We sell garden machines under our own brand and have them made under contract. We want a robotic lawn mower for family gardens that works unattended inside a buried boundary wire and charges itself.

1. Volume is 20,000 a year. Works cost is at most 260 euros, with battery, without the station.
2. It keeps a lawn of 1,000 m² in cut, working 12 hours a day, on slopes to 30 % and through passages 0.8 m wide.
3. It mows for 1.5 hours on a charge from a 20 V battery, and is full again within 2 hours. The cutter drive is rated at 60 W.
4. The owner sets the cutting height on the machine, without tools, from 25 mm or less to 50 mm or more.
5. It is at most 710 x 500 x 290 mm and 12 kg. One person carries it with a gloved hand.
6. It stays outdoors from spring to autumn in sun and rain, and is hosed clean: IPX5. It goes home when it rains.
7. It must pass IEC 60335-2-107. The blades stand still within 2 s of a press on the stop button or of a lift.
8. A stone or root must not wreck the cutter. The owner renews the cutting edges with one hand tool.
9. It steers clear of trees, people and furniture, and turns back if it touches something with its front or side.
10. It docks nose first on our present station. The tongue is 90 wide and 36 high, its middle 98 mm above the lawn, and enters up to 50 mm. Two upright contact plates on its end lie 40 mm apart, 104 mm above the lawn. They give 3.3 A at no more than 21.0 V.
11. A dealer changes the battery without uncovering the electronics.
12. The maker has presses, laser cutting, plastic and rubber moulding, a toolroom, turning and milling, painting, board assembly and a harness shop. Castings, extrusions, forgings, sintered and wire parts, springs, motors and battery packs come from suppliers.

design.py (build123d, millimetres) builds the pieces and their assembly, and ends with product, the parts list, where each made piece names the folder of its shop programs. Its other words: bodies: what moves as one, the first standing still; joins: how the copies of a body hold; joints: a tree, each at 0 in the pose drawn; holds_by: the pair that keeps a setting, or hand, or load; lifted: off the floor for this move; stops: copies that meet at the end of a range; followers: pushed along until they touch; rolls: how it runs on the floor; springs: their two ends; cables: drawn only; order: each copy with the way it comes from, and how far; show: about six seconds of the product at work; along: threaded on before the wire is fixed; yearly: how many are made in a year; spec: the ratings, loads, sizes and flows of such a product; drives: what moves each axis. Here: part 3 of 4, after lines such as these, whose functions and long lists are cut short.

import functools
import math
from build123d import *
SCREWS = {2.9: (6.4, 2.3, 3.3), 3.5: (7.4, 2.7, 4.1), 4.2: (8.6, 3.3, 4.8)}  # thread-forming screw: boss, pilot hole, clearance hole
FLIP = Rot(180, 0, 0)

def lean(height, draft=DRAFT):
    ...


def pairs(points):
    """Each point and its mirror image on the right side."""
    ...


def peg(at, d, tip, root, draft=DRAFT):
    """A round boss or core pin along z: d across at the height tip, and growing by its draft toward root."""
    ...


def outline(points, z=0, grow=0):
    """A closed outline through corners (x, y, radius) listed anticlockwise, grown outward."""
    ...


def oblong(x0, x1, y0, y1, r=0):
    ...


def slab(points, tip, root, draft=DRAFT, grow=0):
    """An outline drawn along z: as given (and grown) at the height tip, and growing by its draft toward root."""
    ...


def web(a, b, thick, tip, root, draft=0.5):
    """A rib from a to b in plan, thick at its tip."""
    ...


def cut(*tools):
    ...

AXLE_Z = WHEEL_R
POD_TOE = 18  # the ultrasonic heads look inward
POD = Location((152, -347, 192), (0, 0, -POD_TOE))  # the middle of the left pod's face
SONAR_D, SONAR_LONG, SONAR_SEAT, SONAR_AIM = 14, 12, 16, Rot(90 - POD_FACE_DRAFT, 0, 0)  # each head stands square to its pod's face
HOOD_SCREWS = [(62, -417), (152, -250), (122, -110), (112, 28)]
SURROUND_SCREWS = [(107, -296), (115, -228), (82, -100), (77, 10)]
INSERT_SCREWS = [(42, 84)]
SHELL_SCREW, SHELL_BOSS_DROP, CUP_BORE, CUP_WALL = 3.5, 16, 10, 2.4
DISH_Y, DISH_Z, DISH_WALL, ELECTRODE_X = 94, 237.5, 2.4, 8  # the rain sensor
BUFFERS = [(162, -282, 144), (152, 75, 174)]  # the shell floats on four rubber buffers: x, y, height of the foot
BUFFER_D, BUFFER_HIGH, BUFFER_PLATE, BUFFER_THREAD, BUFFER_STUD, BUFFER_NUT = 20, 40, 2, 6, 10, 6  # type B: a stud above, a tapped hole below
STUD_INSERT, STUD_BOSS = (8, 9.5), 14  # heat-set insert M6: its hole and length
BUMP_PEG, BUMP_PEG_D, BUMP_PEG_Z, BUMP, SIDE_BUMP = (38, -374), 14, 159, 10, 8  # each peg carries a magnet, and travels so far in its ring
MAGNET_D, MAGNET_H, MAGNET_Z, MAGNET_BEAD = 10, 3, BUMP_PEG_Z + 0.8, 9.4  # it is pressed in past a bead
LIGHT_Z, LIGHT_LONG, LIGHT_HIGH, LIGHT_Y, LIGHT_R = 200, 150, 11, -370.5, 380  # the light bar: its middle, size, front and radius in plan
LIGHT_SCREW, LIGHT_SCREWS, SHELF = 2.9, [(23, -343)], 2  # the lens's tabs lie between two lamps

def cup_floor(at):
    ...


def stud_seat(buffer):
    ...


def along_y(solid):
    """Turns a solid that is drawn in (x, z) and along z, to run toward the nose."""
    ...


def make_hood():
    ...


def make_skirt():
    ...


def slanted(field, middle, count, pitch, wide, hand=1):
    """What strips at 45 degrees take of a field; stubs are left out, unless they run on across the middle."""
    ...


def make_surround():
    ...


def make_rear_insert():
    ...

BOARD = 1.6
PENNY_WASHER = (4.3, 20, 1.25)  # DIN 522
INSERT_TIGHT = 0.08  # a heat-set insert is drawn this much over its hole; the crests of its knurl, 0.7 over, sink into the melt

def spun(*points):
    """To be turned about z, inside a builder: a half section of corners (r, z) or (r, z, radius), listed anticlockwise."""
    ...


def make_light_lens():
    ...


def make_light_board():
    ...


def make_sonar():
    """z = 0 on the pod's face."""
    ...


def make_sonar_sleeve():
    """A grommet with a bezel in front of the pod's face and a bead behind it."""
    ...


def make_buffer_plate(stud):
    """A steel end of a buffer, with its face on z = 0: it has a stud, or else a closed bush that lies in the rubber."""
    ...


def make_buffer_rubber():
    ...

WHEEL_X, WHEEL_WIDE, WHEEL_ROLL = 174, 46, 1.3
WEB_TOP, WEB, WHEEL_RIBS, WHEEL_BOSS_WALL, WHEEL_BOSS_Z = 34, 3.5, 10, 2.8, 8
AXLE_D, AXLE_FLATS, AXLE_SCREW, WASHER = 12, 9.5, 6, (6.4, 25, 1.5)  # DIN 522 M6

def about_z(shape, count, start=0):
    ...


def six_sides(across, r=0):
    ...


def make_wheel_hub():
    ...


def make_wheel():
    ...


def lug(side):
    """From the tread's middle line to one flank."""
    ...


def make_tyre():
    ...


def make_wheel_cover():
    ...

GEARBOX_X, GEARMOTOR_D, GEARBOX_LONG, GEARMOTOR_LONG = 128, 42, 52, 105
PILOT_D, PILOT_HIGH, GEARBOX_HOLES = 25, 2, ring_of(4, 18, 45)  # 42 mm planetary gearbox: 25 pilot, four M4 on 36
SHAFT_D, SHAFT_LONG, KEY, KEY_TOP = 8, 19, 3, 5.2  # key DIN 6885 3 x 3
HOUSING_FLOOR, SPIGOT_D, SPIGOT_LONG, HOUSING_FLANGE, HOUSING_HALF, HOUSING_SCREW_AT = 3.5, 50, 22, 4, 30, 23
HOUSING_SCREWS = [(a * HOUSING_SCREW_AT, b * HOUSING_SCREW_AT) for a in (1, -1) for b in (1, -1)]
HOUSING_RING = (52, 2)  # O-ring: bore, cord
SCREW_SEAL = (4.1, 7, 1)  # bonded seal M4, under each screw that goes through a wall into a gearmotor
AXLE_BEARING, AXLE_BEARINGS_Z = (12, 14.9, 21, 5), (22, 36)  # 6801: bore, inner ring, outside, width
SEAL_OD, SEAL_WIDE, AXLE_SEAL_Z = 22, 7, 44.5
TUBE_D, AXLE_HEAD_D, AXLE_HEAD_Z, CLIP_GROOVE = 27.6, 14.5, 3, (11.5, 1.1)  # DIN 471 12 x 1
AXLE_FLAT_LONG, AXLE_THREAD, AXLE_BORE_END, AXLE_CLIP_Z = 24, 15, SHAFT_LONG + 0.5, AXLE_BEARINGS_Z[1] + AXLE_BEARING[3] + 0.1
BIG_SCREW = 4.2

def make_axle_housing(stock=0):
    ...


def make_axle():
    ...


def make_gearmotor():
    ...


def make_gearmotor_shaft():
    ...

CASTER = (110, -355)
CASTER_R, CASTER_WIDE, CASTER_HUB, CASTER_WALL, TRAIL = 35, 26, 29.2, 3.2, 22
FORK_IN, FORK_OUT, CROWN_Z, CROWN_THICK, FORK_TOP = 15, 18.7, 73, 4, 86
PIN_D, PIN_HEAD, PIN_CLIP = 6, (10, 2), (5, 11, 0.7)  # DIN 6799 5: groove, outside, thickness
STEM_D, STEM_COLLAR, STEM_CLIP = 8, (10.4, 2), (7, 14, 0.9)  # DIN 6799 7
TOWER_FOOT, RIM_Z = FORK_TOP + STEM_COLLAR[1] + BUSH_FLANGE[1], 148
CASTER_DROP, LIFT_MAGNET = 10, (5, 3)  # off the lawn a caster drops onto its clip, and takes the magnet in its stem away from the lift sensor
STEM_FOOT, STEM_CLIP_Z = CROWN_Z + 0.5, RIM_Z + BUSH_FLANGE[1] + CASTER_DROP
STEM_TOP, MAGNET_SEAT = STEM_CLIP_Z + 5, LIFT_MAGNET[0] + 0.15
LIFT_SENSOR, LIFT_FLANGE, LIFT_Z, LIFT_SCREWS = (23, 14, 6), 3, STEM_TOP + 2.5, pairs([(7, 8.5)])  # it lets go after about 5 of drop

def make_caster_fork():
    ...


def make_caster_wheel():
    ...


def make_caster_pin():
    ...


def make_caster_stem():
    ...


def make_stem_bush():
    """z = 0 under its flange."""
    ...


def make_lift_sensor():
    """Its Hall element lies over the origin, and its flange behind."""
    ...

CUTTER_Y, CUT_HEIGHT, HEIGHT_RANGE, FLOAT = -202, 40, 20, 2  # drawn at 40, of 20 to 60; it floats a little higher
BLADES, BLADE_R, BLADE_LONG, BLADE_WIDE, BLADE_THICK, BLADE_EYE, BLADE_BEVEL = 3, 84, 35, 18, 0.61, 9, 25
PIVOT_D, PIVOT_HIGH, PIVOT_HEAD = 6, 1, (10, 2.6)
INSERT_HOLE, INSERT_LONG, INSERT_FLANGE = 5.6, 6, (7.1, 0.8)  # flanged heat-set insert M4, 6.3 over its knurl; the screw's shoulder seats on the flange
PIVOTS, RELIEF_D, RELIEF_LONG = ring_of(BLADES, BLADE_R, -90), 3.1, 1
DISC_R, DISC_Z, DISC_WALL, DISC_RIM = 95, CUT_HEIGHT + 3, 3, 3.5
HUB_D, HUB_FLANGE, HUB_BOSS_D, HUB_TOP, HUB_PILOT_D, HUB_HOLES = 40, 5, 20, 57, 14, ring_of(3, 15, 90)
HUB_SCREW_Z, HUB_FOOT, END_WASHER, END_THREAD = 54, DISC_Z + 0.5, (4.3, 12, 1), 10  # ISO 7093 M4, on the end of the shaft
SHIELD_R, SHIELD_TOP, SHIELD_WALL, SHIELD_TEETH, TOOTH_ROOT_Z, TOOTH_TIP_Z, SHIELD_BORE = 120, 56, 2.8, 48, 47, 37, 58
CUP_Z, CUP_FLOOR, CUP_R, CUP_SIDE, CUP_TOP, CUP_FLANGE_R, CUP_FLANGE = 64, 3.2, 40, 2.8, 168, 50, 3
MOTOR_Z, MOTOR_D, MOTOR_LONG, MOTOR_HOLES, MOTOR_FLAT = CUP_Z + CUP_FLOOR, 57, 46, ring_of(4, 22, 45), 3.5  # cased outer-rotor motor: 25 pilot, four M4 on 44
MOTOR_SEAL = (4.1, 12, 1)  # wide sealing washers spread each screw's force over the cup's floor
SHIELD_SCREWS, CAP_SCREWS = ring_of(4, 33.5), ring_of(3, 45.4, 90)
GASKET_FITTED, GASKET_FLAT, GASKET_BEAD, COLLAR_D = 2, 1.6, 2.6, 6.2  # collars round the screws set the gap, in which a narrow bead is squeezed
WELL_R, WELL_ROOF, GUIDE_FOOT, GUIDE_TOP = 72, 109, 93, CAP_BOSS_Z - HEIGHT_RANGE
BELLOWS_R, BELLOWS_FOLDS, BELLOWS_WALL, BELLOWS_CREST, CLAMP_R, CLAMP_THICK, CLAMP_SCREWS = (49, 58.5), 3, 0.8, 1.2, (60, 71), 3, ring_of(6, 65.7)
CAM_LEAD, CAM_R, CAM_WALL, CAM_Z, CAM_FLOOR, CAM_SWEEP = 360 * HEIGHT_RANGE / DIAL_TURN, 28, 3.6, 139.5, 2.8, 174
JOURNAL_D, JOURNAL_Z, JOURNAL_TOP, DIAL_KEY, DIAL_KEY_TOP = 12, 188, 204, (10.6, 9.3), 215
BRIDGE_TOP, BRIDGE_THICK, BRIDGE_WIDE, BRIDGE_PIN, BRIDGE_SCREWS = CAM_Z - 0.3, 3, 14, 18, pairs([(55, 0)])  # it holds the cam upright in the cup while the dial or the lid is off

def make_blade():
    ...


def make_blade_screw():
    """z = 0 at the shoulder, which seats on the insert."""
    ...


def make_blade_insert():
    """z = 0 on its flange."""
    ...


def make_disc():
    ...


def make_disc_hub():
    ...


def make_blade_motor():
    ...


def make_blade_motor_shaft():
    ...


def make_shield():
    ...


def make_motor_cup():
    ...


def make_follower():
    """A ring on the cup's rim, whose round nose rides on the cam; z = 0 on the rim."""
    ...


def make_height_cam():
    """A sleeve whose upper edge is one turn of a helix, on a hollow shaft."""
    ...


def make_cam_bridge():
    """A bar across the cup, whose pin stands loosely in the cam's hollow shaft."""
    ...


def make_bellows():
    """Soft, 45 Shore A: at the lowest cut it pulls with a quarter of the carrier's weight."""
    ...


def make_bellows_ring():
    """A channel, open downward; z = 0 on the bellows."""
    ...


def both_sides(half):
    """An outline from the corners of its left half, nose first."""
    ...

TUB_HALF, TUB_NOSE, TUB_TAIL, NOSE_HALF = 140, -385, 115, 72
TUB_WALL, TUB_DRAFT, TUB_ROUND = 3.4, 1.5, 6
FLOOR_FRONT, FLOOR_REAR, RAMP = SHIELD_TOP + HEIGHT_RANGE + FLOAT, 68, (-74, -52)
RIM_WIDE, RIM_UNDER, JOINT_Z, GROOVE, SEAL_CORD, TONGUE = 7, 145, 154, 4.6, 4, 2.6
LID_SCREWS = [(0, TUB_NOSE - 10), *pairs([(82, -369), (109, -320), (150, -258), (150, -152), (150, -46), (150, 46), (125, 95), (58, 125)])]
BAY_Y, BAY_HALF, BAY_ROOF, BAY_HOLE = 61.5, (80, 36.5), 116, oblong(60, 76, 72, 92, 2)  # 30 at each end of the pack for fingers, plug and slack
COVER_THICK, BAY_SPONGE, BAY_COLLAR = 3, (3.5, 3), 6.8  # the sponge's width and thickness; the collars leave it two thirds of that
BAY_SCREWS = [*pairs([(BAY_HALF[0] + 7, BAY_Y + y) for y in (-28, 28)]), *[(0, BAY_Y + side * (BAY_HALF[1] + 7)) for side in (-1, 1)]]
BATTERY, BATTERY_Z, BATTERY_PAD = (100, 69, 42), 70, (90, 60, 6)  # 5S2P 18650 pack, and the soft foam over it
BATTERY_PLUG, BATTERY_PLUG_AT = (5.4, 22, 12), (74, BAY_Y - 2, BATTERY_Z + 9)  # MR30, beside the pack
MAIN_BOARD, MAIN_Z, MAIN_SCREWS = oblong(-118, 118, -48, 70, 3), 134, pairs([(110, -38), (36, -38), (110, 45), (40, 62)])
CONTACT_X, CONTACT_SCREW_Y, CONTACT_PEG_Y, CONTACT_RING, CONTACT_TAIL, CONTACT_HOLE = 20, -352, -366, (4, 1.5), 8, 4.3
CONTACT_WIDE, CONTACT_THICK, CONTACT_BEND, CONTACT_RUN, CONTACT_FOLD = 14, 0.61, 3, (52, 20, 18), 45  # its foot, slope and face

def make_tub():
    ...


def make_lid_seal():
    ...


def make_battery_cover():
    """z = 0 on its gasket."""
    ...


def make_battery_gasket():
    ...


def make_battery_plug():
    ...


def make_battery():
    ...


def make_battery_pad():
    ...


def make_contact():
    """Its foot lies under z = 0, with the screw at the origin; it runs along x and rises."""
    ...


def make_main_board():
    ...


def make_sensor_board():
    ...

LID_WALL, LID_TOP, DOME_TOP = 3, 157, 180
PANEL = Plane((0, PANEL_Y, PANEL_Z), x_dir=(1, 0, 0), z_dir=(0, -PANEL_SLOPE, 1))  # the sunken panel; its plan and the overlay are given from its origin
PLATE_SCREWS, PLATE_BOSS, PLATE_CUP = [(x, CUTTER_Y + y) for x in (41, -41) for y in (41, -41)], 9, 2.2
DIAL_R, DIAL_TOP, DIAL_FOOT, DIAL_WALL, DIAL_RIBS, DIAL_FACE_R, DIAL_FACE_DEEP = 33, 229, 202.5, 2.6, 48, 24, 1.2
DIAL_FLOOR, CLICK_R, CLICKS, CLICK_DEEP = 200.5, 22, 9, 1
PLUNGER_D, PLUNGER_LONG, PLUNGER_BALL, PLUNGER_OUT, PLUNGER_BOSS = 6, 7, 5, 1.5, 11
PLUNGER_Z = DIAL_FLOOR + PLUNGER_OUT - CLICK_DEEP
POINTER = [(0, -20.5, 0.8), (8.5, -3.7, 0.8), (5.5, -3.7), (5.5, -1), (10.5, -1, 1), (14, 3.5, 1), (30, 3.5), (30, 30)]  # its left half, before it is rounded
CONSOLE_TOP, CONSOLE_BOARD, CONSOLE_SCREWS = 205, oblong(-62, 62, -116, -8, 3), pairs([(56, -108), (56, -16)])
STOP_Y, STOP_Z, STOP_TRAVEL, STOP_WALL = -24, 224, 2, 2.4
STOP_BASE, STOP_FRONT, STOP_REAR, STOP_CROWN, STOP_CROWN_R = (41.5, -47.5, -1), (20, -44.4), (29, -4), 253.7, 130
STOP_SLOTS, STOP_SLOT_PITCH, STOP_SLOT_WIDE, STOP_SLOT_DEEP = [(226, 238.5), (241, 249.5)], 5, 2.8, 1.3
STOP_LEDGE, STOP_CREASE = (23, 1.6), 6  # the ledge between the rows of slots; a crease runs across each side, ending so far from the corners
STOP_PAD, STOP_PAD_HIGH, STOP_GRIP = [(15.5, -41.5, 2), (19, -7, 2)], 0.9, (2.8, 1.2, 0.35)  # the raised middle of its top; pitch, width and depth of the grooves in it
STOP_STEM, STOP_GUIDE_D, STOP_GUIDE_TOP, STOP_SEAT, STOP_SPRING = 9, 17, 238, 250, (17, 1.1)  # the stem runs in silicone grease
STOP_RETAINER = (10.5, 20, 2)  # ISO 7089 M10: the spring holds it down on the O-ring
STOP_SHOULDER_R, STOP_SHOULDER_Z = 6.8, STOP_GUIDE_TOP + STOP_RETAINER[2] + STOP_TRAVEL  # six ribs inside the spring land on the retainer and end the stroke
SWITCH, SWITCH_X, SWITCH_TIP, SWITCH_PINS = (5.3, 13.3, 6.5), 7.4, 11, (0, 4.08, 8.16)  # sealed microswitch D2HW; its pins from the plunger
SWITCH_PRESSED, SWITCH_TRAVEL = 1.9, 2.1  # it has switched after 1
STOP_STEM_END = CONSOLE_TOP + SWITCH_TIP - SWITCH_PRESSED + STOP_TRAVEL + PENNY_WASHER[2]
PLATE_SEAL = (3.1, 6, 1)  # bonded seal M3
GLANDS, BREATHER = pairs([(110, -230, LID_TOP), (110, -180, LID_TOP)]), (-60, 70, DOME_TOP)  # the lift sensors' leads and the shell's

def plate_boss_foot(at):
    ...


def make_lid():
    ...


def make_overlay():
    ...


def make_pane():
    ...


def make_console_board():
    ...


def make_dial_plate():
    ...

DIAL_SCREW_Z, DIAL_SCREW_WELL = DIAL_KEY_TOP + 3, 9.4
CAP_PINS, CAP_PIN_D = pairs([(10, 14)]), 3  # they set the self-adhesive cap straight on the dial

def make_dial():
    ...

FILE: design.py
def make_dial_cap():
    """A sector and a pointer that hide the dial's screw; z = 0 on the dial's face."""
    high = DIAL_FACE_DEEP + 0.6
    with BuildPart() as cap:
        add(slab([POINTER[0], *both_sides(POINTER[1:])], 0, high, 0) & peg((0, 0), 2 * DIAL_FACE_R - 0.8, 0, high, 0))
        cut(slab(oblong(-7, 7, POINTER[2][1], POINTER[3][1]), high - 0.7, high + 1, 0))
        add([peg(at, CAP_PIN_D, -DIAL_WALL, 0.5, 0) for at in CAP_PINS])
        chamfer(cap.edges().filter_by_position(Axis.Z, -DIAL_WALL - 0.01, -DIAL_WALL + 0.01), 0.4)
    return cap.part


def make_plunger():
    """Smooth-bodied ball plunger; its collar's face is z = 0, and the ball looks down."""
    with BuildPart() as body:
        revolve(spun((2.35, 0), (3.25, 0), (3.25, 1), (PLUNGER_D / 2, 1), (PLUNGER_D / 2, PLUNGER_LONG - 0.4), (PLUNGER_D / 2 - 0.4, PLUNGER_LONG), (0, PLUNGER_LONG), (0, PLUNGER_LONG - 0.6),
                     (PLUNGER_BALL / 2 + 0.05, PLUNGER_LONG - 0.6), (PLUNGER_BALL / 2 + 0.05, 0.4)), Axis.Z)
    return body.part


def make_plunger_ball():
    with BuildPart() as ball:
        with Locations((0, 0, PLUNGER_BALL / 2 - PLUNGER_OUT)):
            Sphere(PLUNGER_BALL / 2)
    return ball.part


def stop_front():
    """The cap's front, as a plane that looks outward."""
    return Plane((0, STOP_BASE[1], STOP_Z), x_dir=(1, 0, 0), z_dir=(0, STOP_Z - STOP_CROWN, STOP_FRONT[1] - STOP_BASE[1]))


def stop_form(wall=0, front_wall=0):
    """The cap's outside, or its hollow."""
    wide, front, rear = STOP_BASE
    side, round_ = wall * 1.2, 3.5 - wall
    base = [(wide - side, front + front_wall, round_), (wide - side, rear - STOP_CREASE), (wide - side, rear - wall, round_)]
    top = [(STOP_FRONT[0] - side, STOP_FRONT[1] + front_wall, round_), (STOP_FRONT[0] - side, STOP_FRONT[1] + STOP_CREASE), (STOP_REAR[0] - side, STOP_REAR[1] - wall, round_)]
    body = Solid.make_loft([outline(both_sides(base), STOP_Z - wall / 10), outline(both_sides(top), STOP_CROWN + 0.1)], ruled=True)
    return body & stop_arch(-wall)


def stop_arch(higher):
    return along_y(peg((0, STOP_CROWN - STOP_CROWN_R), 2 * (STOP_CROWN_R + higher), -10, 60, 0))


def make_stop_cap():
    stem = (0, STOP_Y)
    with BuildPart() as cap:
        add(stop_form())
        fillet(cap.faces().sort_by(Axis.Z)[-1].edges(), 1.5)
        (half, out), low, high, pad = STOP_LEDGE, STOP_SLOTS[0][1] + 0.2, STOP_SLOTS[1][0] - 0.2, both_sides(STOP_PAD)
        front = (STOP_BASE[1] + STOP_FRONT[1]) / 2
        add([slab(oblong(-half, half, front - out, front + 3, 1.2), low, high, 0), (slab(pad, STOP_CROWN + 1, STOP_CROWN - 3, 15) & stop_arch(STOP_PAD_HIGH)) - stop_arch(-0.5)])
        cut(*slanted(slab(pad, STOP_CROWN - 3, STOP_CROWN + 2, 0, -1) - stop_arch(STOP_PAD_HIGH - STOP_GRIP[2]), STOP_Y, 9, *STOP_GRIP[:2]))
        slots = Compound([slab(oblong(k * STOP_SLOT_PITCH - STOP_SLOT_WIDE / 2, k * STOP_SLOT_PITCH + STOP_SLOT_WIDE / 2, -60, -30), low, high, 0) for low, high in STOP_SLOTS for k in range(-6, 7)
                          if abs(k) * STOP_SLOT_PITCH + 6 < STOP_BASE[0] + (STOP_FRONT[0] - STOP_BASE[0]) * (low + 3 - STOP_Z) / (STOP_CROWN - STOP_Z)])
        cut(*[slot.split(stop_front().offset(-STOP_SLOT_DEEP), keep=Keep.TOP) for slot in (slots & Pos(0, -8) * stop_form(2.6)).solids()], stop_form(STOP_WALL, STOP_WALL + STOP_SLOT_DEEP - 0.5))
        stepped = web((3, 0), (STOP_SPRING[0] / 2 + 2, 0), 1.4, STOP_SHOULDER_Z, STOP_CROWN - 1.8) - slab(oblong(STOP_SHOULDER_R, STOP_SPRING[0], -2, 2), STOP_SEAT, STOP_SHOULDER_Z - 1, 0.5)
        add([peg(stem, STOP_STEM, STOP_STEM_END, STOP_CROWN - 1.5, 0.5), *[Pos(stem) * rib for rib in about_z(stepped, 6)]])
        cut(peg(stem, SCREWS[BIG_SCREW][1] - 0.4, STOP_CROWN - STOP_WALL, STOP_STEM_END - 1, 0.5))
    return cap.part


def make_stop_spring():
    with BuildPart() as spring:
        revolve(spun(*oblong(STOP_SPRING[0] / 2 - STOP_SPRING[1], STOP_SPRING[0] / 2, 0, STOP_SEAT - STOP_GUIDE_TOP - STOP_RETAINER[2])), Axis.Z)
    return spring.part


def make_switch():
    """It stands on the board, with its plunger over the origin."""
    with BuildPart() as case:
        with Locations((0, SWITCH_PINS[1])):
            Box(*SWITCH, align=(Align.CENTER, Align.CENTER, Align.MIN))
        with Locations(*[(0, y) for y in SWITCH_PINS]):
            Box(1.2, 0.5, 3.5, align=(Align.CENTER, Align.CENTER, Align.MAX))
        add(peg((0, 0), 3.6, SWITCH_TIP - SWITCH_TRAVEL - 0.3, SWITCH[2], 10))
        cut(peg((0, 0), 1.9, SWITCH[2] - SWITCH_TRAVEL - 0.2, SWITCH_TIP, 0))
    return case.part


def make_switch_plunger():
    with BuildPart() as plunger:
        revolve(spun((0, SWITCH[2]), (0.9, SWITCH[2]), (0.9, SWITCH_TIP, 0.3), (0, SWITCH_TIP)), Axis.Z)
    return plunger.part


# ---------------------------------------------------------------- standard parts
TAPPING = {2.9: (9.5, 5.5, 2.4), 3.5: (13, 6.6, 2.9), 4.2: (16, 8, 3.5)}  # length, head, height of the head
TERMINAL_THICK, THIN_NUT, LEAD_PLUG, CLIP_BASE = 0.75, 2, (14.5, 84), (22, 1.5)
LEAD_D, P_CLIP_BAND, P_CLIP_REACH, BUFFER_WASHER = 4, (10, 1.2), 10, (6.4, 18, 1.6)  # the P-clip's screw lies so far from its lead; ISO 7093 M6
P_CLIP_LEGS = 2 * P_CLIP_BAND[1]


def hexagon(across, low, high):
    return slab(six_sides(across), low, high, 0)


def make_screw(d, long, head, high, round_, socket=0, point=0.12):
    """The head bears on z = 0; it has a hexagon socket, or else a cross recess."""
    with BuildPart() as screw:
        revolve(spun((0, -long), (d / 2 - min(point, 0.4) * d, -long), (d / 2, point * d - long), (d / 2, 0), (head / 2, 0), (head / 2, high, round_), (0, high)), Axis.Z)
        cut(*([hexagon(socket, high * 0.45, high + 1)] if socket else [web((-x, -y), (x, y), d / 5, high * 0.4, high + 1, 0) for x, y in ((d / 2.2, 0), (0, d / 2.2))]))
    return screw.part


def make_tapping_screw(d):
    long, head, high = TAPPING[d]
    return make_screw(d, long, head, high, high / 2, point=0.8)


def make_set_screw():
    with BuildPart() as screw:
        revolve(spun((0, -6), (1.25, -6), (2, -5.25), (2, 0), (0, 0)), Axis.Z)
        cut(hexagon(2, -2, 1))
    return screw.part


def make_ring(bore, outside, high):
    with BuildPart() as ring:
        with BuildSketch():
            Circle(outside / 2)
            if bore:
                Circle(bore / 2, mode=Mode.SUBTRACT)
        extrude(amount=high)
    return ring.part


def make_nut(d, across, high):
    with BuildPart() as nut:
        add(hexagon(across, 0, high))
        Hole(d / 2)
    return nut.part


def make_o_ring(bore, cord):
    with BuildPart() as ring:
        Torus((bore + cord) / 2, cord / 2)
    return ring.part


def make_e_clip(groove, outside, thick):
    with BuildPart() as clip:
        add(make_ring(groove, outside, thick))
        cut(slab([(0, -0.41 * groove), (0.35 * groove, -0.41 * groove), (outside, -groove), (outside, groove), (0.35 * groove, 0.41 * groove), (0, 0.41 * groove)], -1, 2, 0))
    return clip.part


def make_circlip():
    inner = CLIP_GROOVE[0] / 2
    with BuildPart() as clip:
        with BuildSketch():
            with Locations((0, 0.36)):
                Circle(inner + 1.44)
            with Locations(*pairs([(3.35, -6.4)])):
                Circle(1.8)
                Circle(0.85, mode=Mode.SUBTRACT)
            Circle(inner, mode=Mode.SUBTRACT)
            Rectangle(3.3, 12, align=(Align.CENTER, Align.MAX), mode=Mode.SUBTRACT)
        extrude(amount=1)
    return clip.part


def make_shaft_seal(d):
    """Its closed side is z = 0."""
    r, out = d / 2, SEAL_OD / 2
    with BuildPart() as seal:
        revolve(spun((r + 1.5, 0), (out - 0.35, 0), (out, 0.7), (out, SEAL_WIDE), (out - 1.3, SEAL_WIDE), (out - 1.4, 2), (r + 2, 2), (r + 2.4, 6.6), (r + 1.5, 6.6), (r, 5), (r + 1.3, 1.4), (r, 0.5)), Axis.Z)
    return seal.part


def make_gland():
    # gland and breather come with a sealing ring under the hexagon, which is drawn as part of them
    with BuildPart() as gland:
        revolve(spun((3.3, -8), (6, -8), (6, 5), (7.2, 6), (7.2, 22, 3), (2.2, 22), (2.2, 16), (3.3, 14)), Axis.Z)
        add([hexagon(15, low, high) - peg((0, 0), 8, low, high, 0) for low, high in ((0, 5), (7, 14))])
    return gland.part


def make_breather():
    with BuildPart() as vent:
        revolve(spun((3.5, -9), (6, -9), (6, 0), (7.5, 0), (7.5, 7, 1.5), (0, 7), (0, 4), (3.5, 4)), Axis.Z)
        add(hexagon(16, 0, 3) - peg((0, 0), 8, 0, 3, 0))
    return vent.part


def make_lead_plug():
    """Plug and socket, screwed together."""
    r, half = LEAD_PLUG[0] / 2, LEAD_PLUG[1] / 2
    side = [(r, 12), (r - 0.6, 12), (r - 0.6, half - 14), (3, half), (0, half)]
    with BuildPart() as plug:
        revolve(spun(*[(x, -z) for x, z in side[::-1]], *side), Axis.Z)
    return plug.part


def make_plug_clip():
    r = LEAD_PLUG[0] / 2
    with BuildPart() as clip:
        with BuildSketch(Plane.YZ):
            Rectangle(*CLIP_BASE, align=(Align.CENTER, Align.MIN))
            with Locations((0, CLIP_BASE[1] + r)):
                Circle(r + 1.1)
                Circle(r - 0.05, mode=Mode.SUBTRACT)
                Rectangle(2 * r - 1.4, 2 * r, align=(Align.CENTER, Align.MIN), mode=Mode.SUBTRACT)
        extrude(amount=5, both=True)
    return clip.part


def make_p_clip():
    """Closed by its screw, which stands at the origin; the lead runs along y."""
    (wide, thick), r = P_CLIP_BAND, LEAD_D / 2
    with BuildPart() as clip:
        with BuildSketch(Plane.XZ):
            with Locations((P_CLIP_REACH, r + thick)):
                Circle(r + thick)
            with Locations((-wide / 2, 0)):
                Rectangle(P_CLIP_REACH + wide / 2, P_CLIP_LEGS, align=Align.MIN)
            with Locations((P_CLIP_REACH, r + thick)):
                Circle(r, mode=Mode.SUBTRACT)
        extrude(amount=wide / 2, both=True)
        Hole(2.2)
    return clip.part


def make_ring_terminal():
    with BuildPart() as terminal:
        with BuildSketch():
            Circle(4)
            Rectangle(7, 2.8, align=(Align.MIN, Align.CENTER))
            Circle(2.15, mode=Mode.SUBTRACT)
        extrude(amount=TERMINAL_THICK)
        with BuildSketch(Plane.YZ.offset(6.2)):
            with Locations((0, 1.7)):
                Circle(1.65)
                Circle(0.9, mode=Mode.SUBTRACT)
        extrude(amount=4.8)
    return terminal.part


# ---------------------------------------------------------------- where things sit
SIDES = [Rot(0, 0, turn) * Pos(0, 0, AXLE_Z) * Plane.YZ.location for turn in (0, 180)]
UNITS = [side * Pos(0, 0, GEARBOX_X) for side in SIDES]
AXLES = [unit * Rot(0, 0, WHEEL_ROLL) for unit in UNITS]
WHEELS = [axle * Pos(0, 0, WHEEL_X - GEARBOX_X) for axle in AXLES]
CASTERS = [Pos(at) for at in pairs([CASTER])]
CASTER_AXLES = [caster * Pos(0, TRAIL, CASTER_R) * Plane.YZ.location for caster in CASTERS]
STEM_BUSHES = [caster * at for caster in CASTERS for at in (Pos(0, 0, TOWER_FOOT) * FLIP, Pos(0, 0, RIM_Z))]

AXLE_BEARINGS = [unit * Pos(0, 0, z) for unit in UNITS for z in AXLE_BEARINGS_Z]
SPINDLE = Pos(0, CUTTER_Y)
PODS = [Location((side * POD.position.X, POD.position.Y, POD.position.Z), (0, 0, -side * POD_TOE)) * SONAR_AIM for side in (1, -1)]
CONTACTS = [Location((x, CONTACT_SCREW_Y, FLOOR_FRONT), (0, 0, -90)) for x in (CONTACT_X, -CONTACT_X)]
ELECTRODES = [Location((x, DISH_Y, DISH_Z), (0, 0, -90)) for x in (ELECTRODE_X, -ELECTRODE_X)]
LUG_SEATS = [*[at * Pos(0, 0, TUB_WALL + THIN_NUT) * Rot(0, 0, 180) for at in CONTACTS], *[at * Pos(0, 0, -DISH_WALL) * FLIP for at in ELECTRODES]]
PLUG_Y, PLUG_Z = -215, 115  # the shell's two plugs lie on the tub's flanks, where a hand reaches them from below with the shell on
PLUG_CLIPS = [Plane((side * (TUB_HALF - lean(RIM_Z - PLUG_Z, TUB_DRAFT)), PLUG_Y, PLUG_Z), x_dir=(0, 1, 0), z_dir=(side, 0, -lean(1, TUB_DRAFT))).location for side in (1, -1)]
LEAD_PLUGS = [at * Pos(0, 0, CLIP_BASE[1] + LEAD_PLUG[0] / 2) * Plane.YZ.location for at in PLUG_CLIPS]
SWITCHES = [Pos(x, STOP_Y, CONSOLE_TOP) for x in (SWITCH_X, -SWITCH_X)]
SHELL_SCREWS = pairs(HOOD_SCREWS + SURROUND_SCREWS + INSERT_SCREWS)
# Four of the shell's screws also hold a P-clip, turned so far, which takes the pull of a lead
CLIPPED = {INSERT_SCREWS[0]: -90, HOOD_SCREWS[2]: 0, SURROUND_SCREWS[0]: 0, pairs(SURROUND_SCREWS)[1]: -90}
P_CLIPS = [Pos(*at, cup_floor(at) - CUP_WALL) * Rot(0, 0, turn) * FLIP for at, turn in CLIPPED.items()]
LIGHT_BOARD_Z, COVER_Z = LIGHT_Z - SHELF / 2 - BOARD, FLOOR_REAR - GASKET_FITTED
# sockets: x, y on their boards
PLUGS = {"left": (72, -39), "cutter": (0, -39), "right": (-72, -39), "left lift": (95, -42), "right lift": (-95, -42), "battery": (68, 70), "charge": (111, 24), "rain": (111, -20),
         "shell": (-111, -18), "sensors": (-111, 24), "console": (-16, 63)}
CONSOLE_PLUG, SENSOR_PLUG, LIGHT_PLUG, SONAR_PLUG = (-30, -18), (30, 118), (0, -334), (54, -334)


def up_from(at, z):
    """The place of a screw that is driven upward."""
    return Pos(at[0], at[1], z) * FLIP


def down_from(at, z):
    return Pos(at[0], at[1], z)


if __name__ == "__main__":
    small_screw, screw, big_screw = map(make_tapping_screw, (LIGHT_SCREW, SHELL_SCREW, BIG_SCREW))
    cap_screw, screw_seal, washer, penny_washer = make_screw(4, 10, 7, 4, 0.4, 3), make_ring(*SCREW_SEAL), make_ring(*WASHER), make_ring(*PENNY_WASHER)
    contact_screw, electrode, contact_nut, plate_seal = make_screw(4, 14, 8, 3.1, 1.6), make_screw(4, 12, 8, 3.1, 1.6), make_nut(4, 7, THIN_NUT), make_ring(*PLATE_SEAL)
    lead_plug, plug_clip = make_lead_plug(), make_plug_clip()
    wheel, tyre, wheel_cover, housing, axle = make_wheel(), make_tyre(), make_wheel_cover(), make_axle_housing(), make_axle()
    gearmotor, gearmotor_shaft, axle_seal, circlip, housing_ring = make_gearmotor(), make_gearmotor_shaft(), make_shaft_seal(AXLE_D), make_circlip(), make_o_ring(*HOUSING_RING)
    axle_inner, axle_outer = make_ring(*AXLE_BEARING[:2], AXLE_BEARING[3]), make_ring(AXLE_BEARING[1] + 0.4, *AXLE_BEARING[2:])
    stem_bush, lift_magnet, lift_sensor, wheel_hub, motor_seal, p_clip = make_stem_bush(), make_ring(0, *LIFT_MAGNET), make_lift_sensor(), make_wheel_hub(), make_ring(*MOTOR_SEAL), make_p_clip()
    buffer_foot, buffer_rubber, buffer_head, buffer_washer = make_buffer_plate(False), make_buffer_rubber(), make_buffer_plate(True), make_ring(*BUFFER_WASHER)
    buffer_insert, buffer_screw = make_ring(BUFFER_THREAD, STUD_INSERT[0] + INSERT_TIGHT, STUD_INSERT[1]), make_screw(BUFFER_THREAD, 10, 10.5, 3.3, 2.8, 4)
    ears = [up_from(at, at[2] - thick) for at, thick in zip(pairs(BUFFERS), (TUB_WALL, TUB_WALL, LID_WALL, LID_WALL))]
    fork, stem, caster_wheel, pin, pin_clip, stem_clip = make_caster_fork(), make_caster_stem(), make_caster_wheel(), make_caster_pin(), make_e_clip(*PIN_CLIP), make_e_clip(*STEM_CLIP)
    blade, blade_screw, insert, button_screw, wheel_screw = make_blade(), make_blade_screw(), make_blade_insert(), make_screw(4, 8, 7.6, 2.2, 1.9, 2.5), make_screw(AXLE_SCREW, 16, 10, 6, 0.6, 5)
    contact, contact_ring, lug, lug_nut, gland, gland_nut = make_contact(), make_o_ring(*CONTACT_RING), make_ring_terminal(), make_nut(4, 7, 5), make_gland(), make_nut(12, 18, 6)
    magnet, sonar, sleeve, switch, switch_plunger = make_ring(0, MAGNET_D, MAGNET_H), make_sonar(), make_sonar_sleeve(), make_switch(), make_switch_plunger()
    assembly = Compound(children=[
        Location() * make_tub(),  # Tub-1
        *[at * housing for at in UNITS],  # Axle housing
        *[at * Pos(0, 0, SPIGOT_LONG + 0.39 * HOUSING_RING[1]) * housing_ring for at in UNITS],  # Housing O-ring
        *[at * down_from(hole, SPIGOT_LONG + HOUSING_FLANGE) * big_screw for at in UNITS for hole in HOUSING_SCREWS],  # Housing screw
        *[at * gearmotor for at in UNITS],  # Gearmotor
        *[at * gearmotor_shaft for at in AXLES],  # Gearmotor shaft
        *[at * down_from(hole, HOUSING_FLOOR) * screw_seal for at in UNITS for hole in GEARBOX_HOLES],  # Gearmotor screw seal
        *[at * down_from(hole, HOUSING_FLOOR + SCREW_SEAL[2]) * cap_screw for at in UNITS for hole in GEARBOX_HOLES],  # Gearmotor screw
        *[at * axle_outer for at in AXLE_BEARINGS],  # Axle bearing outer ring
        *[at * axle_inner for at in AXLE_BEARINGS],  # Axle bearing inner ring
        *[at * axle for at in AXLES],  # Axle
        *[at * Pos(0, 0, AXLE_CLIP_Z + 0.05) * circlip for at in AXLES],  # Axle circlip
        *[at * Pos(0, 0, AXLE_SEAL_Z + SEAL_WIDE) * FLIP * axle_seal for at in UNITS],  # Axle seal
        *[at * wheel for at in WHEELS],  # Wheel
        *[at * wheel_hub for at in WHEELS],  # Wheel hub
        *[at * tyre for at in WHEELS],  # Tyre
        *[at * Pos(0, 0, WEB_TOP) * washer for at in WHEELS],  # Wheel washer
        *[at * Pos(0, 0, WEB_TOP + WASHER[2]) * wheel_screw for at in WHEELS],  # Wheel screw
        *[at * wheel_cover for at in WHEELS],  # Wheel cover
        *[at * stem_bush for at in STEM_BUSHES],  # Caster bush
        *[at * fork for at in CASTERS],  # Caster fork
        *[at * stem for at in CASTERS],  # Caster stem
        *[at * Pos(0, 0, STEM_CLIP_Z) * Rot(0, 0, 90) * stem_clip for at in CASTERS],  # Stem clip
        *[at * Pos(0, 0, STEM_TOP - LIFT_MAGNET[1]) * lift_magnet for at in CASTERS],  # Lift magnet
        *[at * Pos(0, 0, LIFT_Z) * lift_sensor for at in CASTERS],  # Lift sensor
        *[at * down_from(hole, LIFT_Z + LIFT_FLANGE) * small_screw for at in CASTERS for hole in LIFT_SCREWS],  # Lift sensor screw
        *[at * caster_wheel for at in CASTER_AXLES],  # Caster wheel
        *[at * pin for at in CASTER_AXLES],  # Caster pin
        *[at * Pos(0, 0, FORK_OUT + 0.3) * Rot(0, 0, 90) * pin_clip for at in CASTER_AXLES],  # Pin clip
        SPINDLE * make_motor_cup(),  # Motor cup-1
        SPINDLE * up_from((0, 0), MOTOR_Z) * make_blade_motor(),  # Blade motor-1
        SPINDLE * up_from((0, 0), MOTOR_Z) * make_blade_motor_shaft(),  # Blade motor shaft-1
        *[SPINDLE * up_from(at, CUP_Z) * motor_seal for at in MOTOR_HOLES],  # Blade motor screw seal
        *[SPINDLE * up_from(at, CUP_Z - MOTOR_SEAL[2]) * cap_screw for at in MOTOR_HOLES],  # Blade motor screw
        SPINDLE * Pos(0, 0, MOTOR_Z - PILOT_HIGH - SEAL_WIDE) * make_shaft_seal(SHAFT_D),  # Spindle seal-1
        SPINDLE * make_cam_bridge(),  # Cam bridge-1
        *[SPINDLE * down_from(at, BRIDGE_TOP) * screw for at in BRIDGE_SCREWS],  # Bridge screw
        SPINDLE * make_height_cam(),  # Height cam-1
        SPINDLE * Pos(0, 0, CUP_TOP) * make_follower(),  # Follower-1
        *[SPINDLE * down_from(at, CUP_TOP + CUP_FLANGE) * small_screw for at in CAP_SCREWS],  # Follower screw
        SPINDLE * make_bellows(),  # Bellows-1
        SPINDLE * Pos(0, 0, WELL_ROOF - GASKET_FITTED) * make_bellows_ring(),  # Bellows ring-1
        *[SPINDLE * up_from(at, WELL_ROOF - GASKET_FITTED - CLAMP_THICK) * screw for at in CLAMP_SCREWS],  # Bellows screw
        SPINDLE * make_shield(),  # Shield-1
        *[SPINDLE * up_from(at, CUP_Z - GASKET_FITTED - SHIELD_WALL) * screw for at in SHIELD_SCREWS],  # Shield screw
        SPINDLE * make_disc_hub(),  # Disc hub-1
        SPINDLE * Pos(MOTOR_FLAT + 6, 0, HUB_SCREW_Z) * Plane.YZ.location * make_set_screw(),  # Hub set screw-1
        SPINDLE * up_from((0, 0), HUB_FOOT) * make_ring(*END_WASHER),  # Hub washer-1
        SPINDLE * up_from((0, 0), HUB_FOOT - END_WASHER[2]) * button_screw,  # Hub screw-1
        SPINDLE * make_disc(),  # Disc-1
        *[SPINDLE * up_from(at, DISC_Z) * button_screw for at in HUB_HOLES],  # Disc screw
        *[SPINDLE * up_from(at, CUT_HEIGHT + PIVOT_HIGH) * insert for at in PIVOTS],  # Blade insert
        *[SPINDLE * Rot(0, 0, 360 * k / BLADES - 90) * Pos(BLADE_R, 0, CUT_HEIGHT) * blade for k in range(BLADES)],  # Blade
        *[SPINDLE * up_from(at, CUT_HEIGHT + PIVOT_HIGH) * blade_screw for at in PIVOTS],  # Blade screw
        *[at * contact for at in CONTACTS],  # Charging contact
        *[at * Pos(0, 0, 0.39 * CONTACT_RING[1]) * contact_ring for at in CONTACTS],  # Contact O-ring
        *[at * Pos(0, 0, -CONTACT_THICK) * FLIP * contact_screw for at in CONTACTS],  # Contact screw
        *[at * Pos(0, 0, TUB_WALL) * contact_nut for at in CONTACTS],  # Contact nut
        *[at * lug for at in LUG_SEATS],  # Ring terminal
        *[at * Pos(0, 0, TERMINAL_THICK) * lug_nut for at in LUG_SEATS],  # Terminal nut
        Plane((0, BUMP_PEG[1] - BOARD / 2, 0), x_dir=(-1, 0, 0), z_dir=(0, 1, 0)).location * make_sensor_board(),  # Sensor board-1
        Pos(0, 0, MAIN_Z) * make_main_board(),  # Main board-1
        *[down_from(at, MAIN_Z + BOARD) * screw for at in MAIN_SCREWS],  # Main board screw
        Pos(0, BAY_Y, BAY_ROOF) * make_battery_pad(),  # Battery pad-1
        Pos(0, BAY_Y, BATTERY_Z) * make_battery(),  # Battery-1
        Pos(BATTERY_PLUG_AT) * make_battery_plug(),  # Battery plug-1
        Pos(0, 0, COVER_Z) * make_battery_gasket(),  # Battery gasket-1
        Pos(0, 0, COVER_Z) * make_battery_cover(),  # Battery cover-1
        *[up_from(at, COVER_Z - COVER_THICK) * big_screw for at in BAY_SCREWS],  # Battery cover screw
        Pos(0, 0, RIM_Z + SEAL_CORD / 2) * make_lid_seal(),  # Lid seal-1
        Location() * make_lid(),  # Lid-1
        *[down_from(at, LID_TOP) * big_screw for at in LID_SCREWS],  # Lid screw
        *[Pos(at) * gland for at in GLANDS],  # Cable gland
        Pos(BREATHER) * make_breather(),  # Breather-1
        *[up_from(at, at[2] - LID_WALL) * gland_nut for at in (*GLANDS, BREATHER)],  # Gland nut
        PANEL.location * make_pane(),  # Display pane-1
        PANEL.location * make_overlay(),  # Overlay-1
        Pos(0, 0, CONSOLE_TOP - BOARD) * make_console_board(),  # Console board-1
        *[up_from(at, CONSOLE_TOP - BOARD) * small_screw for at in CONSOLE_SCREWS],  # Console screw
        *[at * switch for at in SWITCHES],  # Stop switch
        *[at * switch_plunger for at in SWITCHES],  # Stop switch plunger
        Location() * make_stop_cap(),  # Stop cap-1
        Pos(0, STOP_Y, STOP_GUIDE_TOP + STOP_RETAINER[2]) * make_stop_spring(),  # Stop spring-1
        Pos(0, STOP_Y, STOP_GUIDE_TOP) * make_ring(*STOP_RETAINER),  # Stop retainer-1
        Pos(0, STOP_Y, STOP_GUIDE_TOP - 1.5) * make_o_ring(STOP_STEM, 2),  # Stop O-ring-1
        Pos(0, STOP_Y, STOP_STEM_END - PENNY_WASHER[2]) * penny_washer,  # Stop washer-1
        up_from((0, STOP_Y), STOP_STEM_END - PENNY_WASHER[2]) * big_screw,  # Stop screw-1
        Location() * make_dial_plate(),  # Dial plate-1
        *[up_from(at, plate_boss_foot(at) - PLATE_CUP) * plate_seal for at in PLATE_SCREWS],  # Dial plate screw seal
        *[up_from(at, plate_boss_foot(at) - PLATE_CUP - PLATE_SEAL[2]) * small_screw for at in PLATE_SCREWS],  # Dial plate screw
        SPINDLE * Pos(0, 0, JOURNAL_TOP - 1.5) * make_o_ring(JOURNAL_D, 2),  # Dial O-ring-1
        SPINDLE * make_dial(),  # Dial-1
        SPINDLE * Pos(0, -CLICK_R, PLUNGER_Z) * make_plunger(),  # Detent-1
        SPINDLE * Pos(0, -CLICK_R, PLUNGER_Z) * make_plunger_ball(),  # Detent ball-1
        SPINDLE * Pos(0, 0, DIAL_SCREW_Z) * screw,  # Dial screw-1
        SPINDLE * Pos(0, 0, DIAL_TOP - DIAL_FACE_DEEP) * make_dial_cap(),  # Dial cap-1
        Location() * make_skirt(),  # Skirt-1
        Location() * make_hood(),  # Hood-1
        Location() * make_surround(),  # Surround-1
        Location() * make_rear_insert(),  # Rear insert-1
        *[up_from(at, cup_floor(at) - CUP_WALL - (P_CLIP_LEGS if at in CLIPPED else 0)) * screw for at in SHELL_SCREWS],  # Shell screw
        *[at * p_clip for at in P_CLIPS],  # Lead clip
        *[down_from(at, stud_seat(at)) * buffer_insert for at in pairs(BUFFERS)],  # Buffer insert
        *[up_from(at, stud_seat(at)) * buffer_head for at in pairs(BUFFERS)],  # Buffer head
        *[Pos(at) * buffer_rubber for at in pairs(BUFFERS)],  # Buffer rubber
        *[Pos(at) * buffer_foot for at in pairs(BUFFERS)],  # Buffer foot
        *[at * buffer_washer for at in ears],  # Buffer washer
        *[at * Pos(0, 0, BUFFER_WASHER[2]) * buffer_screw for at in ears],  # Buffer screw
        *[down_from(at, MAGNET_Z) * magnet for at in pairs([BUMP_PEG])],  # Magnet
        Location() * make_light_lens(),  # Light lens-1
        Pos(0, 0, LIGHT_BOARD_Z) * make_light_board(),  # Light board-1
        *[up_from(at, LIGHT_BOARD_Z) * small_screw for at in pairs(LIGHT_SCREWS)],  # Light screw
        *[at * sleeve for at in PODS],  # Sonar sleeve
        *[at * sonar for at in PODS],  # Ultrasonic head
        *[at * electrode for at in ELECTRODES],  # Rain electrode
        *[at * plug_clip for at in PLUG_CLIPS],  # Plug clip
        *[at * lead_plug for at in LEAD_PLUGS],  # Lead plug
    ])


# ---------------------------------------------------------------- the product
ABOVE, BELOW, AHEAD, BEHIND, OUTWARD = [0, 0, 1], [0, 0, -1], [0, -1, 0], [0, 1, 0], [[1, 0, 0], [-1, 0, 0]]
HANDS = ["left", "right"]
BUFFER = "rubber buffer mount 20 x 40 M6, chloroprene, stud 10 mm and tapped hole"


def each(name, count, first=1):
    return [f"{name}-{k}" for k in range(first, first + count)]


def on_side(side, *names):
    """The copies of one side; a name may come with its count on a side."""
    return [copy for name in names for name, count in [name if isinstance(name, tuple) else (name, 1)] for copy in each(name, count, side * count + 1)]


def point(place, *local):
    return [round(v, 2) for v in (place * Pos(*local)).position]


def put(copies, way=None, travel=30):
    return {"put": [copies] if isinstance(copies, str) else copies, **({"from": way, "travel": travel} if way else {})}


def made(name, material, finish, **more):
    return {name: {"folder": name.lower().replace(" ", "_"), "material": material, "finish": finish, **more}}


def bought(what, *names, **more):
    return {name: {"bought": what, **more} for name in names}


def stainless(what, *names):
    return bought(what, *names, finish="stainless steel")


def tapped(holes):
    return [{"male": False, "d": 4, "pitch": 0.7, "from": [round(x, 3), round(y, 3), 0], "to": [round(x, 3), round(y, 3), -8]} for x, y in holes]


def drive_unit(side):
    out, back = OUTWARD[side], OUTWARD[1 - side]
    rings = lambda k: [f"Axle bearing {ring} ring-{2 * side + k}" for ring in ("outer", "inner")]
    return [{"group": f"{HANDS[side]} drive", "steps": [
        put(on_side(side, "Axle housing")), put(rings(1), back, 40), put(rings(2), out), put(on_side(side, "Axle"), back, 90), put(on_side(side, "Axle circlip"), out, 45), put(on_side(side, "Axle seal"), out, 45),
        put(on_side(side, "Gearmotor", "Gearmotor shaft"), back), *[put(on_side(side, (name, 4)), out, 90) for name in ("Gearmotor screw seal", "Gearmotor screw")],
        put(on_side(side, "Housing O-ring"), back, 140)]},
        put(f"@{HANDS[side]} drive", out, 140), put(on_side(side, ("Housing screw", 4)), out, 70)]


def caster_unit(side):
    return [put(f"Caster bush-{2 * side + 1}", BELOW), put(f"Caster bush-{2 * side + 2}", ABOVE), {"group": f"{HANDS[side]} caster", "steps": [
        put(on_side(side, "Caster fork")), put(on_side(side, "Caster stem"), ABOVE), put(on_side(side, "Lift magnet"), ABOVE), put(on_side(side, "Caster wheel"), BELOW, 50),
        put(on_side(side, "Caster pin"), OUTWARD[1], 50), put(on_side(side, "Pin clip"), BELOW)]},
        put(f"@{HANDS[side]} caster", BELOW, 100), put(on_side(side, "Stem clip"), AHEAD), put(on_side(side, "Lift sensor"), ABOVE), put(on_side(side, ("Lift sensor screw", 2)), ABOVE)]


def wheel_unit(side):
    return [{"group": f"{HANDS[side]} wheel", "steps": [put(on_side(side, "Wheel")), {"put": on_side(side, "Tyre"), "in_place": "poured"},  # injected over the wheel
                                                     put(on_side(side, "Wheel hub"), OUTWARD[1 - side], 40)]},
            put(f"@{HANDS[side]} wheel", OUTWARD[side], 50), *[put(on_side(side, name), OUTWARD[side]) for name in ("Wheel washer", "Wheel screw", "Wheel cover")]]


def contact_unit(side):
    return [{"group": f"{HANDS[side]} contact", "steps": [put(on_side(side, "Charging contact")), put(on_side(side, "Contact screw"), BELOW), put(on_side(side, "Contact O-ring"), ABOVE)]}, put(f"@{HANDS[side]} contact", BELOW, 50),
            *[put(on_side(side, name), ABOVE, 80) for name in ("Contact nut", "Ring terminal", "Terminal nut")]]


def sonar_unit(side):
    out = [round(b - a, 4) for a, b in zip(PODS[side].position, (PODS[side] * Pos(0, 0, 1)).position)]
    return [put(on_side(side, "Sonar sleeve"), out, 20), put(on_side(side, "Ultrasonic head"), out, 20)]


def cable(d, finish, *through):
    return {"d": d, "finish": finish, "through": [[body, [round(v, 2) for v in at], list(way)] for body, at, way in through]}


def plugged(name, across=0):
    """The way down into a socket of the main board."""
    x, y = PLUGS[name]
    at = (x, y + across) if abs(x) > 100 else (x + across, y)
    return [("frame", (*at, MAIN_Z + BOARD + 8), BELOW), ("frame", (*at, MAIN_Z + BOARD + 1), BELOW)]


def along_tub(side, x, z):
    """A loom's way along one side of the tub, to the main board."""
    return [("frame", (side * x, -125, z), BEHIND), ("frame", (side * x, -62, z + 48), (0, 1, 0.5))]


def through_gland(k):
    x, y, z = GLANDS[k]
    return [("frame", (x, y, z + 24), BELOW), ("frame", (x, y, z - 12), BELOW)]


def clipped(k, way):
    """The way through a P-clip of the shell."""
    return ("shell", point(P_CLIPS[k], P_CLIP_REACH, 0, LEAD_D / 2 + P_CLIP_BAND[1]), way)


def down_to_plug(k):
    """A lead of the shell hangs in a slack loop ahead of the front buffer, and ends in its plug."""
    s = 1 - 2 * k
    return [("frame", (s * 154, -318, 160), BELOW), ("frame", (s * 152, -306, 122), (0, 1, -0.7)), ("frame", point(LEAD_PLUGS[k], 0, 0, -LEAD_PLUG[1] / 2), BEHIND)]


def blade_core(d, x, across):
    """One of the blade motor's leads: up between cam and cup, out through the notch, and in a slack bow to its socket."""
    y = CUTTER_Y + math.sqrt((CAM_R + 4.3) ** 2 - x * x)
    return cable(d, "black rubber", ("carrier", (x * 0.85, CUTTER_Y + (y - CUTTER_Y) * 0.85, MOTOR_Z + MOTOR_LONG), (x, y - CUTTER_Y, 60)), ("carrier", (x, y, 130), ABOVE), ("carrier", (x, y, CUP_TOP - 15), ABOVE),
                 ("carrier", (x, y + 10, CUP_TOP - 5), BEHIND), ("carrier", (x, CUTTER_Y + 54, CUP_TOP - 5), BEHIND), ("frame", (x + 24, -104, 170), BEHIND), ("frame", (across + 4, -56, 164), (-0.4, 1, -0.3)), *plugged("cutter", across))


product = {
    "name": "Robotic lawn mower", "yearly": 20000,
    "pieces": {
        **made("Hood", "ASA", "#77787a plastic"), **made("Skirt", "PP", "#2d2d2f plastic"), **made("Surround", "ASA", "#232325 plastic"), **made("Rear insert", "ASA", "#232325 plastic"),
        **made("Light lens", "PC", "#f4f6f8 plastic"), **made("Light board", "FR4", "white"), **made("Sonar sleeve", "rubber EPDM", "grey rubber"),
        **made("Tub", "PC-ABS", "black plastic"), **made("Lid", "ASA", "#333335 plastic"), **made("Lid seal", "silicone", "grey rubber"), **made("Battery cover", "PC-ABS", "black plastic"),
        **made("Battery gasket", "foam", "black foam"), **made("Battery pad", "foam", "black foam"), **made("Charging contact", "phosphor bronze", "nickel"),
        **made("Main board", "FR4", "green"), **made("Console board", "FR4", "green"), **made("Sensor board", "FR4", "green"),
        **made("Overlay", "PET", "#2a2a2c plastic"), **made("Display pane", "PC", "clear"), **made("Dial plate", "ASA", "#2b2b2d plastic"), **made("Dial", "ASA", "#232325 plastic"),
        **made("Dial cap", "ASA", "#8fd13a plastic"), **made("Stop cap", "ASA", "#ee2438 plastic"), **made("Stop spring", "stainless steel 304", "stainless steel"),
        **made("Wheel", "PP", "#a4d21c plastic"), **made("Wheel hub", "sintered stainless steel", "stainless steel"), **made("Tyre", "TPE", "black rubber"), **made("Wheel cover", "ASA", "#2d2d2f plastic"),
        **made("Axle housing", "PA6-GF30", "black plastic"), **made("Axle", "stainless steel 303", "stainless steel"),
        **made("Caster fork", "PA6-GF30", "black plastic"), **made("Caster wheel", "PA6", "black plastic"), **made("Caster stem", "stainless steel 304", "stainless steel"), **made("Caster pin", "stainless steel 304", "stainless steel"),
        **made("Motor cup", "PP-GF30", "black plastic"), **made("Follower", "PA6", "black plastic"), **made("Height cam", "acetal (POM)", "white plastic"), **made("Cam bridge", "PA6-GF30", "black plastic"),
        **made("Bellows", "rubber EPDM", "black rubber"), **made("Bellows ring", "PP-GF30", "black plastic"), **made("Shield", "PP-GF30", "black plastic"),
        **made("Disc hub", "aluminium 6061-T6", "aluminium"), **made("Disc", "PA6-GF30", "black plastic"), **made("Blade", "stainless steel 420", "stainless steel"), **made("Blade screw", "stainless steel 304", "stainless steel"),
        **bought("brushless planetary gear motor 42 mm, 20 V 20 W, 104:1, 32 rpm, 2.5 N m, 6 ohm, Hall sensors", "Gearmotor", material="steel", finish="steel", grams=830, threads=tapped(GEARBOX_HOLES)),
        **bought("brushless planetary gear motor 42 mm, 20 V 20 W, 104:1, 32 rpm, 2.5 N m, 6 ohm, Hall sensors", "Gearmotor shaft", material="steel", finish="steel", grams=16),
        **bought("brushless outer-rotor motor in a 57 mm case, 20 V 60 W, 2300 rpm, 0.2 N m, 1.2 ohm, Hall sensors and thermistor", "Blade motor", material="steel", finish="steel", grams=600, threads=tapped([(x, -y) for x, y in MOTOR_HOLES])),
        **bought("brushless outer-rotor motor in a 57 mm case, 20 V 60 W, 2300 rpm, 0.2 N m, 1.2 ohm, Hall sensors and thermistor", "Blade motor shaft", material="steel", finish="steel", grams=17,
                 threads=[{"male": False, "d": 4, "pitch": 0.7, "from": [0, 0, MOTOR_Z - HUB_FOOT], "to": [0, 0, MOTOR_Z - HUB_FOOT - END_THREAD]}]),
        **bought("lithium-ion battery pack 20 V 5 Ah, 5S2P 18650, with protection board and thermistor", "Battery", material="plastic", finish="blue plastic", grams=700),
        **bought("ultrasonic transducer 14 mm, 40 kHz, closed can", "Ultrasonic head", material="aluminium", finish="#c9cbcd paint", grams=4),
        **bought("in-line plug and socket MR30, 3 poles, keyed, 15 A", "Battery plug", material="pa6", finish="yellow plastic", grams=3),
        **bought("sealed in-line plug and socket M12, 5 poles, keyed, 60 V 4 A, IP67", "Lead plug", material="plastic", finish="black plastic", grams=22),
        **bought("self-adhesive cable clip for 14 mm, nylon", "Plug clip", material="pa6", finish="black plastic", grams=1, flexible=True),
        **bought("P-clip for a 4 mm cable, nylon, band 10, hole 4.4", "Lead clip", material="pa6", finish="black plastic", grams=0.6),
        **bought("Hall switch, flat pack 23 x 14 x 6 with lead, 5 V, open drain, on at 12 mT, IP67", "Lift sensor", material="pbt", finish="black plastic", grams=3),
        **bought("flanged plain bush 8 x 10 x 10, flange 15, plastic", "Caster bush", material="filled pa6 with solid lubricant", finish="grey plastic", grams=0.55),
        **bought(BUFFER, "Buffer head", material="mild steel", finish="zinc steel", grams=6.8, threads=[{"male": True, "d": BUFFER_THREAD, "pitch": 1, "from": [0, 0, 0], "to": [0, 0, -BUFFER_STUD]}]),
        **bought(BUFFER, "Buffer rubber", material="chloroprene rubber, 55 shore a", finish="black rubber", grams=14, flexible=True),
        **bought(BUFFER, "Buffer foot", material="mild steel", finish="zinc steel", grams=6, threads=[{"male": False, "d": BUFFER_THREAD, "pitch": 1, "from": [0, 0, 0], "to": [0, 0, BUFFER_NUT]}]),
        **bought("heat-set insert M6 x 9.5, brass, 8.7 over the knurl, for an 8 mm hole", "Buffer insert", material="brass", finish="brass", grams=2,
                 threads=[{"male": False, "d": BUFFER_THREAD, "pitch": 1, "from": [0, 0, 0], "to": [0, 0, STUD_INSERT[1]]}]),
        **bought("flanged heat-set insert M4 x 6, brass, 6.3 over the knurl, for a 5.6 mm hole", "Blade insert", material="brass", finish="brass", grams=0.8,
                 threads=[{"male": False, "d": 4, "pitch": 0.7, "from": [0, 0, 0], "to": [0, 0, -INSERT_LONG]}]),
        **bought("sealed snap-action microswitch D2HW, pin plunger, 24 V 1 A, for boards", "Stop switch", material="pbt", finish="black plastic", grams=0.7),
        **bought("sealed snap-action microswitch D2HW, pin plunger, 24 V 1 A, for boards", "Stop switch plunger", material="pbt", finish="red plastic", grams=0.01),
        **bought("ball plunger 6 x 7, smooth with collar, stainless, 6 to 12 N", "Detent", "Detent ball", material="stainless steel", finish="stainless steel", grams=0.5),
        **bought("membrane breather vent M12 x 1.5, IP68", "Breather", material="pa6", finish="black plastic", grams=2, threads=[{"male": True, "d": 12, "pitch": 1.5, "from": [0, 0, 0], "to": [0, 0, -9]}]),
        **bought("rotary shaft seal 12 x 22 x 7, type AS, nbr", "Axle seal", material="rubber", finish="black rubber", grams=4.1),
        **bought("rotary shaft seal 8 x 22 x 7, type AS, nbr", "Spindle seal", material="rubber", finish="black rubber", grams=4.6),
        **bought("shaft circlip DIN 471 12 x 1, groove 11.5 x 1.1", "Axle circlip", material="spring steel", finish="blackened spring steel", grams=0.5, flexible=True),
        **bought("large or penny washer ISO7093 M6, 18 x 1.6, zinc steel", "Buffer washer", material="mild steel", finish="zinc steel", grams=2.8),
        **bought("large or penny washer DIN 522 M6, 6.4 x 25 x 1.5, stainless", "Wheel washer", material="stainless steel", finish="stainless steel", grams=5.4),
        **bought("large or penny washer DIN 522 M4, 4.3 x 20 x 1.25, zinc steel", "Stop washer", material="mild steel", finish="zinc steel", grams=2.9),
        **bought("large washer ISO7093 M4, 4.3 x 12 x 1, stainless", "Hub washer", material="stainless steel", finish="stainless steel", grams=0.8),
        **bought("bonded sealing washer M3, 3.1 x 6 x 1, stainless with an nbr lip", "Dial plate screw seal", material="stainless steel", finish="stainless steel", grams=0.15),
        **bought("bonded sealing washer M4, 4.1 x 7 x 1, stainless with an nbr lip", "Gearmotor screw seal", material="stainless steel", finish="stainless steel", grams=0.2),
        **bought("bonded sealing washer M4, 4.1 x 12 x 1, stainless with an nbr lip", "Blade motor screw seal", material="stainless steel", finish="stainless steel", grams=0.7),
        **bought("crimp ring terminal M4, bare, 0.5-1.5 mm2", "Ring terminal", material="copper, tinned", finish="tin", grams=0.6),
        **bought("BEARING 6801-2RS", "Axle bearing outer ring", "Axle bearing inner ring"),
        **bought("TAPPING 4.2x16", "Housing screw", "Battery cover screw", "Lid screw", "Stop screw"),
        **bought("TAPPING 3.5x13", "Bellows screw", "Shield screw", "Main board screw", "Shell screw", "Dial screw", "Bridge screw"),

        **bought("TAPPING 2.9x9.5", "Follower screw", "Console screw", "Dial plate screw", "Light screw", "Lift sensor screw"),
        **stainless("ISO4762 M4x10", "Gearmotor screw", "Blade motor screw"), **stainless("ISO4762 M6x16", "Wheel screw"), **stainless("ISO7380 M4x8", "Disc screw", "Hub screw"), **stainless("ISO4026 M4x6", "Hub set screw"),
        **stainless("ISO7380 M6x10", "Buffer screw"), **bought("MAGNET 5x3", "Lift magnet"),
        **bought("ISO7045 M4x14", "Contact screw", material="brass", finish="brass"), **bought("ISO4035 M4", "Contact nut", material="brass", finish="brass"), **stainless("ISO7045 M4x12", "Rain electrode"), **bought("ISO10511 M4", "Terminal nut"),
        **bought("ISO7089 M10", "Stop retainer"), **stainless("DIN6799 7", "Stem clip"), **stainless("DIN6799 5", "Pin clip"), **bought("MAGNET 10x3", "Magnet"), **bought("GLAND M12", "Cable gland"), **bought("ISO4035 M12x1.5", "Gland nut"),
        **bought("ORING 52x2", "Housing O-ring"), **bought("ORING 4x1.5", "Contact O-ring"), **bought("ORING 9x2", "Stop O-ring"), **bought("ORING 12x2", "Dial O-ring")},
    "bodies": {
        "frame": ["Tub-1"],
        **{f"{hand} wheel": on_side(side, "Gearmotor shaft", "Axle", ("Axle bearing inner ring", 2), "Axle circlip", "Wheel", "Wheel hub", "Tyre", "Wheel washer", "Wheel screw", "Wheel cover") for side, hand in enumerate(HANDS)},
        **{f"{hand} fork": on_side(side, "Caster fork", "Caster stem", "Lift magnet", "Stem clip", "Caster pin", "Pin clip") for side, hand in enumerate(HANDS)},
        **{f"{hand} caster": on_side(side, "Caster wheel") for side, hand in enumerate(HANDS)},
        "carrier": ["Motor cup-1", "Blade motor-1", *each("Blade motor screw seal", 4), *each("Blade motor screw", 4), "Spindle seal-1", "Follower-1", *each("Follower screw", 3), "Shield-1", *each("Shield screw", 4)],
        "disc": ["Blade motor shaft-1", "Disc hub-1", "Hub set screw-1", "Hub washer-1", "Hub screw-1", "Disc-1", *each("Disc screw", 3), *each("Blade insert", BLADES), *each("Blade screw", BLADES)],
        **{f"blade {k}": [f"Blade-{k}"] for k in range(1, BLADES + 1)},
        "dial": ["Dial-1", "Height cam-1", "Dial screw-1", "Dial cap-1", "Detent-1"], "detent ball": ["Detent ball-1"],
        "stop cap": ["Stop cap-1", "Stop washer-1", "Stop screw-1"], **{f"stop switch {k}": [f"Stop switch plunger-{k}"] for k in (1, 2)},
        "shell": ["Skirt-1", "Hood-1", "Surround-1", "Rear insert-1", *each("Shell screw", len(SHELL_SCREWS)), *each("Lead clip", len(P_CLIPS)), *each("Buffer insert", 4), *each("Buffer head", 4),
                  *each("Magnet", 2), "Light lens-1", "Light board-1", *each("Light screw", 2),
                  *each("Sonar sleeve", 2), *each("Ultrasonic head", 2), *each("Rain electrode", 2), *each("Ring terminal", 2, 3), *each("Terminal nut", 2, 3)]},
